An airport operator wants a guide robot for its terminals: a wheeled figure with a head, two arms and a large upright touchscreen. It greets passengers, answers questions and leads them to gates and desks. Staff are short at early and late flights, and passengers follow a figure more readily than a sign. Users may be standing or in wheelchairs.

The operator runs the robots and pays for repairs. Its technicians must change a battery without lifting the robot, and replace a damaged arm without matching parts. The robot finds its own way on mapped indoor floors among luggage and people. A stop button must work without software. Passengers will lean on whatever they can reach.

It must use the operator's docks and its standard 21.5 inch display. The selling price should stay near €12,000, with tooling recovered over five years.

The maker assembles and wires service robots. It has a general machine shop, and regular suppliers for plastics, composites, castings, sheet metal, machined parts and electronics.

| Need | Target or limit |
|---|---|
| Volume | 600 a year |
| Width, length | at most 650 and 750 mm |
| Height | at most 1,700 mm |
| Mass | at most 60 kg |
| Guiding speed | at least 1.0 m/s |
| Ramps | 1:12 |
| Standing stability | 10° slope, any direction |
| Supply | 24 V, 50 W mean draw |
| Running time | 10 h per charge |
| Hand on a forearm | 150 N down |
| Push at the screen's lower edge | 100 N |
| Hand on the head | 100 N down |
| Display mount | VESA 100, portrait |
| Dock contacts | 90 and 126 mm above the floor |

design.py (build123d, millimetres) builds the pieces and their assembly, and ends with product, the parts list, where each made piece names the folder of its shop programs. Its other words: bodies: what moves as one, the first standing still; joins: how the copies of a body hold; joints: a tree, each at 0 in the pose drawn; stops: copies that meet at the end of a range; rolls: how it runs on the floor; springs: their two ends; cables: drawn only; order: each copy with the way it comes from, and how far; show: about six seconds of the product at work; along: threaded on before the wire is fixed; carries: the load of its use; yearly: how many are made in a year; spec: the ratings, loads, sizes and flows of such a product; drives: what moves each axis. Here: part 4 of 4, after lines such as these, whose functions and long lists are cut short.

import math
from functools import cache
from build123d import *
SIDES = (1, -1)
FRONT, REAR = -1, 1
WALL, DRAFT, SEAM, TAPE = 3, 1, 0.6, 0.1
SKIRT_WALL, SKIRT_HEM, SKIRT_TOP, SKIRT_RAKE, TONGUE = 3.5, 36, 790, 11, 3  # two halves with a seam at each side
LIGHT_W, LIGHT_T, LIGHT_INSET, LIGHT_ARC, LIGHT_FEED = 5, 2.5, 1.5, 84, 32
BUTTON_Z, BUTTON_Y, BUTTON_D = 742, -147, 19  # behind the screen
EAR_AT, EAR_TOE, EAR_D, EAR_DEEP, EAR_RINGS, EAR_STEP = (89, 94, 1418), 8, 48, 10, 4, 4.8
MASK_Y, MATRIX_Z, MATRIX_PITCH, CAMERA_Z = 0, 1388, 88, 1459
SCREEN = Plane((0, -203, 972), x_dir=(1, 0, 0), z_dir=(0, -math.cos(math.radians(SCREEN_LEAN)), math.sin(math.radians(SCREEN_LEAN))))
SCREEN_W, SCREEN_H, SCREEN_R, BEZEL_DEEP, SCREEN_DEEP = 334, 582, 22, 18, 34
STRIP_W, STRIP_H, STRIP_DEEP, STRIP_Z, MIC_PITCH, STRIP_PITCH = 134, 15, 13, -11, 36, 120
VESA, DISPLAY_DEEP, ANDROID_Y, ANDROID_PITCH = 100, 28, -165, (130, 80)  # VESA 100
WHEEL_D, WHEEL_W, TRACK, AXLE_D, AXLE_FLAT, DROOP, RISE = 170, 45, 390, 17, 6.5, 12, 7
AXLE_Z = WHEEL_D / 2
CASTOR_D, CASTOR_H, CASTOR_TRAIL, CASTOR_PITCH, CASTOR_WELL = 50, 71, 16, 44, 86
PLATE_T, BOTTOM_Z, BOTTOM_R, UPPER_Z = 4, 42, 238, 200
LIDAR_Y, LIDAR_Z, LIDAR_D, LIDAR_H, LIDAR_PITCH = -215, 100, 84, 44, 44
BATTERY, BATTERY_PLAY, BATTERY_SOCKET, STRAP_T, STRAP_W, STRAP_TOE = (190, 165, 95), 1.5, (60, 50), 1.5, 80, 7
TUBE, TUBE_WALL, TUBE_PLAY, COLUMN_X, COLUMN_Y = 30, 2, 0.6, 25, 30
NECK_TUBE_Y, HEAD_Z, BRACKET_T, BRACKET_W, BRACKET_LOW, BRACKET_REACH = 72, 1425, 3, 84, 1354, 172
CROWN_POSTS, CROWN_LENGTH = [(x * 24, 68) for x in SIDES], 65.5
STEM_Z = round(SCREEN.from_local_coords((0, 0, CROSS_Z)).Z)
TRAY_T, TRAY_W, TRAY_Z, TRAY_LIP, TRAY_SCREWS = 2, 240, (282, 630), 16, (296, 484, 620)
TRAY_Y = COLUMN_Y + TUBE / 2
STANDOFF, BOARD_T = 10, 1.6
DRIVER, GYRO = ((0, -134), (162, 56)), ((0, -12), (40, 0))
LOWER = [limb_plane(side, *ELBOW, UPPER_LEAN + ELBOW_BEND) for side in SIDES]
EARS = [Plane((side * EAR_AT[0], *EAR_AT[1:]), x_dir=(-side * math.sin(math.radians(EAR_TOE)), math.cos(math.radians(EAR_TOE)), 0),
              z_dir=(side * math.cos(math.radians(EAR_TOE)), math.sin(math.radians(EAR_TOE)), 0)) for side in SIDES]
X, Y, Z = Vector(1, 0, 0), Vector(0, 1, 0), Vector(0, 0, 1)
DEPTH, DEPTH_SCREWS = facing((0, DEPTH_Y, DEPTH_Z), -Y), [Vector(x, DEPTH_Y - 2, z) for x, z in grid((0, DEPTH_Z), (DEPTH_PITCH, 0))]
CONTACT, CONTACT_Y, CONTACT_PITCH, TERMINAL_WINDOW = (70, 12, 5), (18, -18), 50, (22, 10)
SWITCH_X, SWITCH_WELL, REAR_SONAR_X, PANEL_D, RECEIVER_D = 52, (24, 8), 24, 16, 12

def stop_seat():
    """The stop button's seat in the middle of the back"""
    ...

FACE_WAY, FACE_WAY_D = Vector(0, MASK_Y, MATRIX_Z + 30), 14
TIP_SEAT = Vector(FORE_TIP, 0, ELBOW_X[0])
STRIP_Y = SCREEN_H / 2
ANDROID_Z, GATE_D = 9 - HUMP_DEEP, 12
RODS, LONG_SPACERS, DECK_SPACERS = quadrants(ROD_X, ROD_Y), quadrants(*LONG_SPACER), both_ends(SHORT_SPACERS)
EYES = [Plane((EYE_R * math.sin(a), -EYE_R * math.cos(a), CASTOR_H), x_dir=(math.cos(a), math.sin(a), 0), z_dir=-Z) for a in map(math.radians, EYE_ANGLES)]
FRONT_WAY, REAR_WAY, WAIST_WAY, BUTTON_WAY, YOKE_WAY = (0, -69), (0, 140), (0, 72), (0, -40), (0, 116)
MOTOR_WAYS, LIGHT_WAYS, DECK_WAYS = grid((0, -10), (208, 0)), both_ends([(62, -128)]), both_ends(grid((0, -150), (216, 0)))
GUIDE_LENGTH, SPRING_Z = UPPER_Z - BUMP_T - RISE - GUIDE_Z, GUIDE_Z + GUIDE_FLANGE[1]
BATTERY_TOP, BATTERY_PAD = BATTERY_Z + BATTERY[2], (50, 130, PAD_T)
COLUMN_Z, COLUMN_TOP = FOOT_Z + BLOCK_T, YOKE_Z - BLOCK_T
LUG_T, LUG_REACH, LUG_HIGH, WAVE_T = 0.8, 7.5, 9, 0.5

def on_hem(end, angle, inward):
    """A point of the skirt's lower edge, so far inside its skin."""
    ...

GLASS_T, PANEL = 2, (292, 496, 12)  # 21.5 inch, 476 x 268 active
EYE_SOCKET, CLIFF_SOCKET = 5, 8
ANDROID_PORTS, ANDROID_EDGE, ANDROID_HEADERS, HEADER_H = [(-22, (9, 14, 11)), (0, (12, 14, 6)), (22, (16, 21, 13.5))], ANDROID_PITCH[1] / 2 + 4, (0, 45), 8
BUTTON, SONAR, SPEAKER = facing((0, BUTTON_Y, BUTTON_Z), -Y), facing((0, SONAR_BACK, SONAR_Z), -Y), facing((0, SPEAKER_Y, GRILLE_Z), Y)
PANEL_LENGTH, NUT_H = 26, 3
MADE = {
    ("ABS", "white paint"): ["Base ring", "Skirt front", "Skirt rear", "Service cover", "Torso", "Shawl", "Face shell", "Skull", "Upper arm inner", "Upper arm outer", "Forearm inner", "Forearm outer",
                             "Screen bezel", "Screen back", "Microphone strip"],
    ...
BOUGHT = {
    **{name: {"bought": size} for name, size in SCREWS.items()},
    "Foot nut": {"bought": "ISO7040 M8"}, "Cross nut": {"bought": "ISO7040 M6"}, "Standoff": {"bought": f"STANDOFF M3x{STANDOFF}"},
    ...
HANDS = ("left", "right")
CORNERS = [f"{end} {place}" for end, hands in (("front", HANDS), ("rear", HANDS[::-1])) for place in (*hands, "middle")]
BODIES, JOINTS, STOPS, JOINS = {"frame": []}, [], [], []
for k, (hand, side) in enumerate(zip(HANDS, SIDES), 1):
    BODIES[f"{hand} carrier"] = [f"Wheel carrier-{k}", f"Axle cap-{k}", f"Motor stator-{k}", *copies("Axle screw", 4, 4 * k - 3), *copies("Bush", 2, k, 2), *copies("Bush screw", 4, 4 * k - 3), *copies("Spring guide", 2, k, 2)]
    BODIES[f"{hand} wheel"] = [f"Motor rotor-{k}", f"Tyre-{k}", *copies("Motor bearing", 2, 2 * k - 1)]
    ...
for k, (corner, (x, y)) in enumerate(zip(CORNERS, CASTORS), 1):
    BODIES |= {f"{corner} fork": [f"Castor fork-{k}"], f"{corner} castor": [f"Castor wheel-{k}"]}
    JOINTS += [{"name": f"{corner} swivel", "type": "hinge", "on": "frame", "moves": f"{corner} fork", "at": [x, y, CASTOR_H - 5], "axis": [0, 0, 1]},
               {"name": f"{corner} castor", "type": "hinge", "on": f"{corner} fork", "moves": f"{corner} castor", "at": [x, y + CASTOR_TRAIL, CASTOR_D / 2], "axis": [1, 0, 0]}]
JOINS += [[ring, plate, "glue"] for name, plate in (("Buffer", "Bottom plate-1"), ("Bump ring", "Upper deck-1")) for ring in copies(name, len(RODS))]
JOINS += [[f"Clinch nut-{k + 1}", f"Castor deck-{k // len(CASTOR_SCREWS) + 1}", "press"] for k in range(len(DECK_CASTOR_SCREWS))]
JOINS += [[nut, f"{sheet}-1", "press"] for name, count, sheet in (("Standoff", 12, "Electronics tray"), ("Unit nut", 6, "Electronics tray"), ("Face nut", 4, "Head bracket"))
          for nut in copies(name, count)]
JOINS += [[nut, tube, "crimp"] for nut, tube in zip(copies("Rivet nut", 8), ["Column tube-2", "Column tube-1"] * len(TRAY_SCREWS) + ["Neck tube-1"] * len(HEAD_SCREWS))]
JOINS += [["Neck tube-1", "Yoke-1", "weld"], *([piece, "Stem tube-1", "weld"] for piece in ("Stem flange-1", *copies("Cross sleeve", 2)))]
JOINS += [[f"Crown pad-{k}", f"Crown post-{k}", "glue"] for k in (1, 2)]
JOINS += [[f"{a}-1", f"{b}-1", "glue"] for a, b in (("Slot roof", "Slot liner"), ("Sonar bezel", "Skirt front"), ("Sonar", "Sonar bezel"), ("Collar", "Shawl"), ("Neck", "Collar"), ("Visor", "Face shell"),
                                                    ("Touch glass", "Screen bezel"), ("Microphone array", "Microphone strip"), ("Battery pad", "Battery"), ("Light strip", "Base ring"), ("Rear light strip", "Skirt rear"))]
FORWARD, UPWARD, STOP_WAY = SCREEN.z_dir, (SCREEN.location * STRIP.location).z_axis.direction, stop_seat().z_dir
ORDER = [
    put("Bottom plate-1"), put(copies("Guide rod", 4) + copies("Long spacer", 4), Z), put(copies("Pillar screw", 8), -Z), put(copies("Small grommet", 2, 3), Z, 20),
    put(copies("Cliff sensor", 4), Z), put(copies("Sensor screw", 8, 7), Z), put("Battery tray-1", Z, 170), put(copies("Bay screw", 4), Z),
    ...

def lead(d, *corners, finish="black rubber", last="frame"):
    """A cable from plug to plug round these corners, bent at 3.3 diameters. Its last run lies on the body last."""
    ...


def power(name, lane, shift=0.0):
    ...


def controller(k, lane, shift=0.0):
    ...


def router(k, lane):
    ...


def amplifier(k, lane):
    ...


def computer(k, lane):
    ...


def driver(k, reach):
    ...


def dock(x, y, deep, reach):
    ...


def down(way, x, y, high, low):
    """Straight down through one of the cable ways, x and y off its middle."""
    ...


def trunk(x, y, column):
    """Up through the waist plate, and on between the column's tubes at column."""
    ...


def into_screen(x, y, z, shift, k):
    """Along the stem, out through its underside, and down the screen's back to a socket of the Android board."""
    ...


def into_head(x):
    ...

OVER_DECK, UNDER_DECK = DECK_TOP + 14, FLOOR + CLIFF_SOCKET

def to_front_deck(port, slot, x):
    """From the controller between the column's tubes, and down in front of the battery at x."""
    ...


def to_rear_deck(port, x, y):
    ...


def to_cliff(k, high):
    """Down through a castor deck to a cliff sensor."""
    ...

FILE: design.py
def to_strip(end, high, core):
    """One core down through a castor deck and the bottom plate to a light strip."""
    k = (FRONT, REAR).index(end)
    return [*down(DECK_WAYS[2 * k], 3 * end, core, high, UNDER_DECK + 4), *down(LIGHT_WAYS[k], core, 0, UNDER_DECK + 4, SKIRT_HEM), on_hem(end, core - LIGHT_FEED * end, LIGHT_INSET + LIGHT_W) - Z * 1.6]


# Rails
#   Battery 24 V, 40 Ah: XT60 and 2 x 4 mm2 to the power board's 30 A fuse; its gauge reports to the controller by RS-485.
#   Drive 24 V, 30 A peak: from the fuse through the changeover relay, XT60 and 2 x 4 mm2 to the wheel driver. The relay pulls in only while the stop button is out, the controller
#     arms it and no hand charger is plugged in. When it drops, the driver's supply goes onto 0.73 ohm, and the motors brake through the driver's diodes with no power or software.
#   Switched 24 V, 5 A fuse: through the main switch and a transistor that the power button turns on and the controller holds until the computers have shut down.
#     It feeds the computer (0.6 A with the depth camera), the router, the lidar, the relay's coil and both converters.
#   12 V, 3 A: display and Android board, amplifier, and the light strips by way of the controller; 2.8 A at full volume.
#   5 V, 3 A: controller, which feeds the infrared and cliff sensors, sonars, dock receiver, inertial unit, face matrix and ear lights.
#   Charge 29 V, 15 A fuse: dock contacts (8 A) or charge socket (5 A), each through its diodes; a bleeder holds each input down while no charger feeds it.
# Motors: each has one cable from the driver through its hollow axle, 3 x 1 mm2 for 6 A rated and 15 A peak, with the Hall sensors' and the encoder's cores. The driver brakes them, with 4 N m a wheel at most, and holds them,
#   and its current limit stops a wheel that pushes against something.
# Stop button: its first contact opens the relay's coil and its second the driver's enable input, both at once. After a stop the controller arms the relay again only on a touch of the screen.
# Signals: CAN from controller to driver; USB from controller, camera and depth camera to the computer; Ethernet from computer, lidar and Android board to the router.
#   The power board tells the controller of the power button, the stop, the drive rail and both chargers. The sensors end on the controller;
#   the microphones and the display on the Android board, whose sound goes to the amplifier. No plug on the power board fits a socket of another voltage.
# The leads run in braided sleeve and are tied to tray, column and plates; plugs, sleeves and ties are left off
RED, BLUE, GREY = "red rubber", "blue rubber", "grey rubber"
STOP_TAIL, HEADER_TOP = stop_seat().offset(-PANEL_LENGTH - 10), ANDROID_Z + BOARD_T + HEADER_H
CABLES = [
    *(lead(d, *start, *down(REAR_WAY, 4 * side, -4, 250, 189), *down((0, 0), side * BATTERY_SOCKET[0], BATTERY_SOCKET[1], 190, BATTERY_TOP + 8), finish=finish)
      for side, d, start, finish in zip(SIDES, (7, 3), (power("battery", 118), controller(8, 118)), (RED, GREY))),
    lead(7, *power("drive", 126), (-84, 126, 244), (-84, -20, 244), *driver(1, 32)[::-1], finish=RED),
    *(lead(6, *driver(k, 30), (way[0], -55, 246), *down(way, 0, 0, 246, 180), (side * 107, 22, 140), (side * 107, 0, 112), (side * 107, 0, AXLE_Z), (side * (TRACK / 2 - 10), 0, AXLE_Z),
           last=f"{hand} carrier") for k, side, hand, way in zip((3, 0), SIDES, HANDS, MOTOR_WAYS)),
    lead(3, *controller(5, 96), (-70, 96, 262), (-70, -4, 262), (30, -30, 250), *driver(2, 26)[::-1], finish=GREY),
    # Dock block
    *(lead(3, *power("dock", 136, x), *down(REAR_WAY, 10 + x, 3, 250, 150), *dock(-LUG_REACH, y, LUG_HIGH, 70)[::-1], finish=finish) for x, y, finish in zip((2, -2), CONTACT_Y, (RED, "black rubber"))),
    lead(5, *power("socket", 146), *down(REAR_WAY, 4, 11, 250, 160), *dock(SWITCH_X, 0, PANEL_LENGTH, 60)[::-1], finish=RED),
    lead(4, *power("switch", 146), *down(REAR_WAY, -5, 11, 250, 160), *dock(-SWITCH_X, 0, PANEL_LENGTH + SWITCH_WELL[1], 52)[::-1]),
    *(lead(3, *controller(0, 132, 3.2 * k), *down(REAR_WAY, 3.2 * k - 1, 4, 250, 130), *dock(k * REAR_SONAR_X, 0, PANEL_LENGTH, 60)[::-1], finish=GREY) for k in (0, 1, -1)),
    # Lidar, infrared and cliff sensors and the floor lights; the rear leads stay beside the battery's way
    *(lead(4, *start, (x, lane, z), (x, 0, z), *down(FRONT_WAY, x, -2, z, 188), (x, -108, 188), (x, -108, OVER_DECK - 2), *down((0, LIDAR_Y), x, 0, OVER_DECK - 2, LIDAR_Z), finish=finish)
      for start, lane, x, z, finish in ((power("lidar", 98), 98, -4, 274, "black rubber"), (router(0, 108), 108, 4, 268, BLUE))),
    *(lead(3, *to_front_deck(2, slot, x), (*turn, OVER_DECK), *down(tuple(eye.origin), 0, 0, OVER_DECK, CASTOR_H + EYE_SOCKET), finish=GREY)
      for eye, slot, x, turn in zip(EYES, (-1.6, 4.8, -4.8), (-13, 60, -60), ((-13, -222), (96, -166), (-96, -166)))),
    *(lead(3, *to_front_deck(4, 8 * side, 78 * side), *to_cliff(k, OVER_DECK), finish=GREY) for k, side in enumerate(SIDES)),
    *(lead(3, *to_rear_deck(4, -11 * side, -4), *to_cliff(k, 186), finish=GREY) for k, side in enumerate(SIDES, 2)),
    *(lead(1.6, *to_front_deck(1, 1.6 + 0.8 * k, 70 + k), *to_strip(FRONT, OVER_DECK, k), finish=finish) for k, finish in zip(SIDES, (RED, "black rubber"))),
    *(lead(1.6, *to_rear_deck(1, -11, 3 + k), *to_strip(REAR, 186, k), finish=finish) for k, finish in zip(SIDES, (RED, "black rubber"))),
    # Skirt front and the inertial unit
    lead(3, *controller(3, 102), (-46, 102, 270), (-46, -40, 270), SONAR.from_local_coords((0, 0, -30)), SONAR.from_local_coords((0, 0, -7)), finish=GREY),
    lead(3, *power("button", 102), (-58, 102, 274), (-58, -20, 274), *down(BUTTON_WAY, 0, 0, 660, BUTTON_Z), BUTTON.offset(-PANEL_LENGTH).origin, finish=GREY),
    lead(3, *amplifier(2, 92), (54, 92, 262), (54, -40, 262), SPEAKER.offset(66).origin, SPEAKER.offset(42).origin),
    # The depth camera's lead passes the tray at its side
    lead(4, *computer(4, 112)[:2], (-134, 81, 472), (-134, -60, 472), DEPTH.from_local_coords((0, 0, -36)), DEPTH.from_local_coords((0, 0, -7)), finish=GREY),
    lead(3, *controller(6, 112), (0, 112, 226), (0, GYRO[0][1] + 34, COLUMN_Z + 9), (0, GYRO[0][1] + 16, COLUMN_Z + 9), finish=GREY),
    # On the tray; the first ties the frame to the battery's minus
    lead(2.5, *power("computer", 84, 5), (COLUMN_X, 84, TRAY_SCREWS[1]), (COLUMN_X, TRAY_Y + TRAY_T + 1, TRAY_SCREWS[1]), finish="green rubber"),
    lead(4, *power("computer", 108), *computer(0, 108)[::-1], finish=RED),
    lead(4, *router(1, 116), *computer(1, 116)[::-1], finish=BLUE),
    lead(4, *controller(9, 108), *computer(3, 108)[::-1], finish=GREY),
    lead(5, *power("control", 92), *controller(11, 92)[::-1]),
    lead(3, *power("12 V", 90, -8), *controller(10, 90)[::-1]),
    lead(3, *power("router", 88), *router(3, 88)[::-1]),
    lead(3, *power("12 V", 112, 0), *amplifier(0, 112)[::-1]),
    # Up the column: screen, stop button and head
    lead(5, *power("12 V", 104, -4), (-22, 104, 635), *trunk(-6, -6, (-4, 33)), *into_screen(-4, 33, STEM_Z + 2, -2, 0)),
    lead(4, *router(2, 106), (62, 106, 635), *trunk(6, -6, (4, 33)), *into_screen(4, 33, STEM_Z + 2, -2, 2), finish=BLUE),
    lead(3, *amplifier(1, 120), (30, 120, 635), *trunk(0, -11, (0, 27)), *into_screen(0, 27, STEM_Z - 3, 4, 1), finish=GREY),
    *(lead(3, *start, (x, 112, 635), *trunk(-11, 2 + k * 4, (-7, 42 + k * 4)), (-7, 42 + k * 4, 1000), STOP_TAIL.from_local_coords((3 - 6 * k, 0, -20)), STOP_TAIL.from_local_coords((3 - 6 * k, 0, 0)), finish=finish)
      for k, (start, x, finish) in enumerate(((power("stop", 112), -58, RED), ([*driver(4, 40), (-76, -22, 256), (-76, 112, 256)], -76, GREY)))),
    lead(4, *controller(7, 126), (-12, 126, 635), *trunk(-2, 8, (-2, 42)), *into_head(-2.4), (-2.4, NECK_TUBE_Y + 3, 1446), (0, 34, 1446), FACE_WAY + Y * 34, FACE_WAY, finish=GREY),
    lead(4, *computer(2, 112), (-4, 112, 635), *trunk(6, 6, (3, 42)), *into_head(2.4), (2.4, NECK_TUBE_Y + 3, CAMERA_Z), (0, MASK_Y, CAMERA_Z)),
    *(lead(1.6, *(FACE_WAY + Vector(side * 4, y, k) for y in (0, 16)), (side * 30, 30, 1436 + k), (side * 56, 56, 1436 + k),
           *(plane.from_local_coords((0, side * (16 + 2 * k), -EAR_DEEP - z)) for z in (20, BOARD_T)), finish=finish)
      for side, plane in zip(SIDES, EARS) for k, finish in zip(SIDES, (RED, "black rubber"))),
    # In the screen
    lead(4, *(SCREEN.from_local_coords((ANDROID_HEADERS[0], y, z)) for y, z in ((STRIP_Y + 5, STRIP_Z), (272, STRIP_Z), (250, -22), (ANDROID_Y, -22), (ANDROID_Y, HEADER_TOP))), finish=GREY),
    lead(2, *(SCREEN.from_local_coords((ANDROID_HEADERS[1], ANDROID_Y, z)) for z in (HEADER_TOP, -WALL - GLASS_T - PANEL[2])), finish=GREY),
]

WHEEL_SPEED = round(math.degrees(1200 / (WHEEL_D / 2)))
product = {
    "name": "Airport guide robot",
    "yearly": 600,
    "pieces": {name: {"folder": name.lower().replace(" ", "_"), "material": material, "finish": finish} for (material, finish), names in MADE.items() for name in names} | BOUGHT,
    "bodies": BODIES,
    "joins": JOINS,
    "joints": JOINTS,
    "stops": STOPS,
    "springs": [{"copy": f"Wheel spring-{k + 1}", "from": ["frame", [x, y, UPPER_Z]], "to": [f"{HANDS[k % 2]} carrier", [x, y, SPRING_Z]]} for k, (x, y) in enumerate(RODS)],
    "drives": [{"joint": f"{hand} wheel", "by": [f"Motor stator-{k}", f"Motor rotor-{k}"], "rated": 5, "peak": 12, "speed": WHEEL_SPEED, "brake": False} for k, hand in enumerate(HANDS, 1)],
    "rolls": {"along": [0, -1, 0], "wheels": [[f"{hand} wheel", f"Tyre-{k}"] for k, hand in enumerate(HANDS, 1)] + [[f"{corner} castor", f"Castor wheel-{k}"] for k, corner in enumerate(CORNERS, 1)]},
    "cables": CABLES,
    "order": ORDER,
    "show": [{"light": True, "seconds": 0.8}, {"move": {"roll": 400, **{f"{hand} suspension": 4 for hand in HANDS}}, "seconds": 1.2},
             {"move": {"roll": 800, **{f"{hand} suspension": 0 for hand in HANDS}}, "seconds": 1.2},
             {"move": {"roll": 740, **{f"{corner} swivel": 180 for corner in CORNERS}}, "seconds": 0.8}, {"move": {"roll": 0}, "seconds": 2.2}],
    "carries": [{"on": ["Touch glass-1"], "newtons": 30, "way": [round(v, 3) for v in -FORWARD]}],
    "spec": {"size": [560, 650, 1500], "grams": 49000, "volts": 24, "watts": 50, "run_hours": 10, "mates": [["Screen back-1", "VESA 100"]],
             # A hand on a forearm, on the screen's lower edge and on the head
             "loads": [{"on": "Forearm outer-1", "newtons": 150, "way": [0, 0, -1], "at": [round(v) for v in LOWER[0].from_local_coords(TIP_SEAT)]},
                       {"on": "Screen back-1", "newtons": 100, "way": [round(v, 3) for v in -FORWARD], "at": [round(v) for v in SCREEN.from_local_coords((0, -250, -SCREEN_DEEP))]},
                       {"on": "Skull-1", "newtons": 100, "way": [0, 0, -1], "at": [0, CROWN_POSTS[0][1], 1500]}]},
}
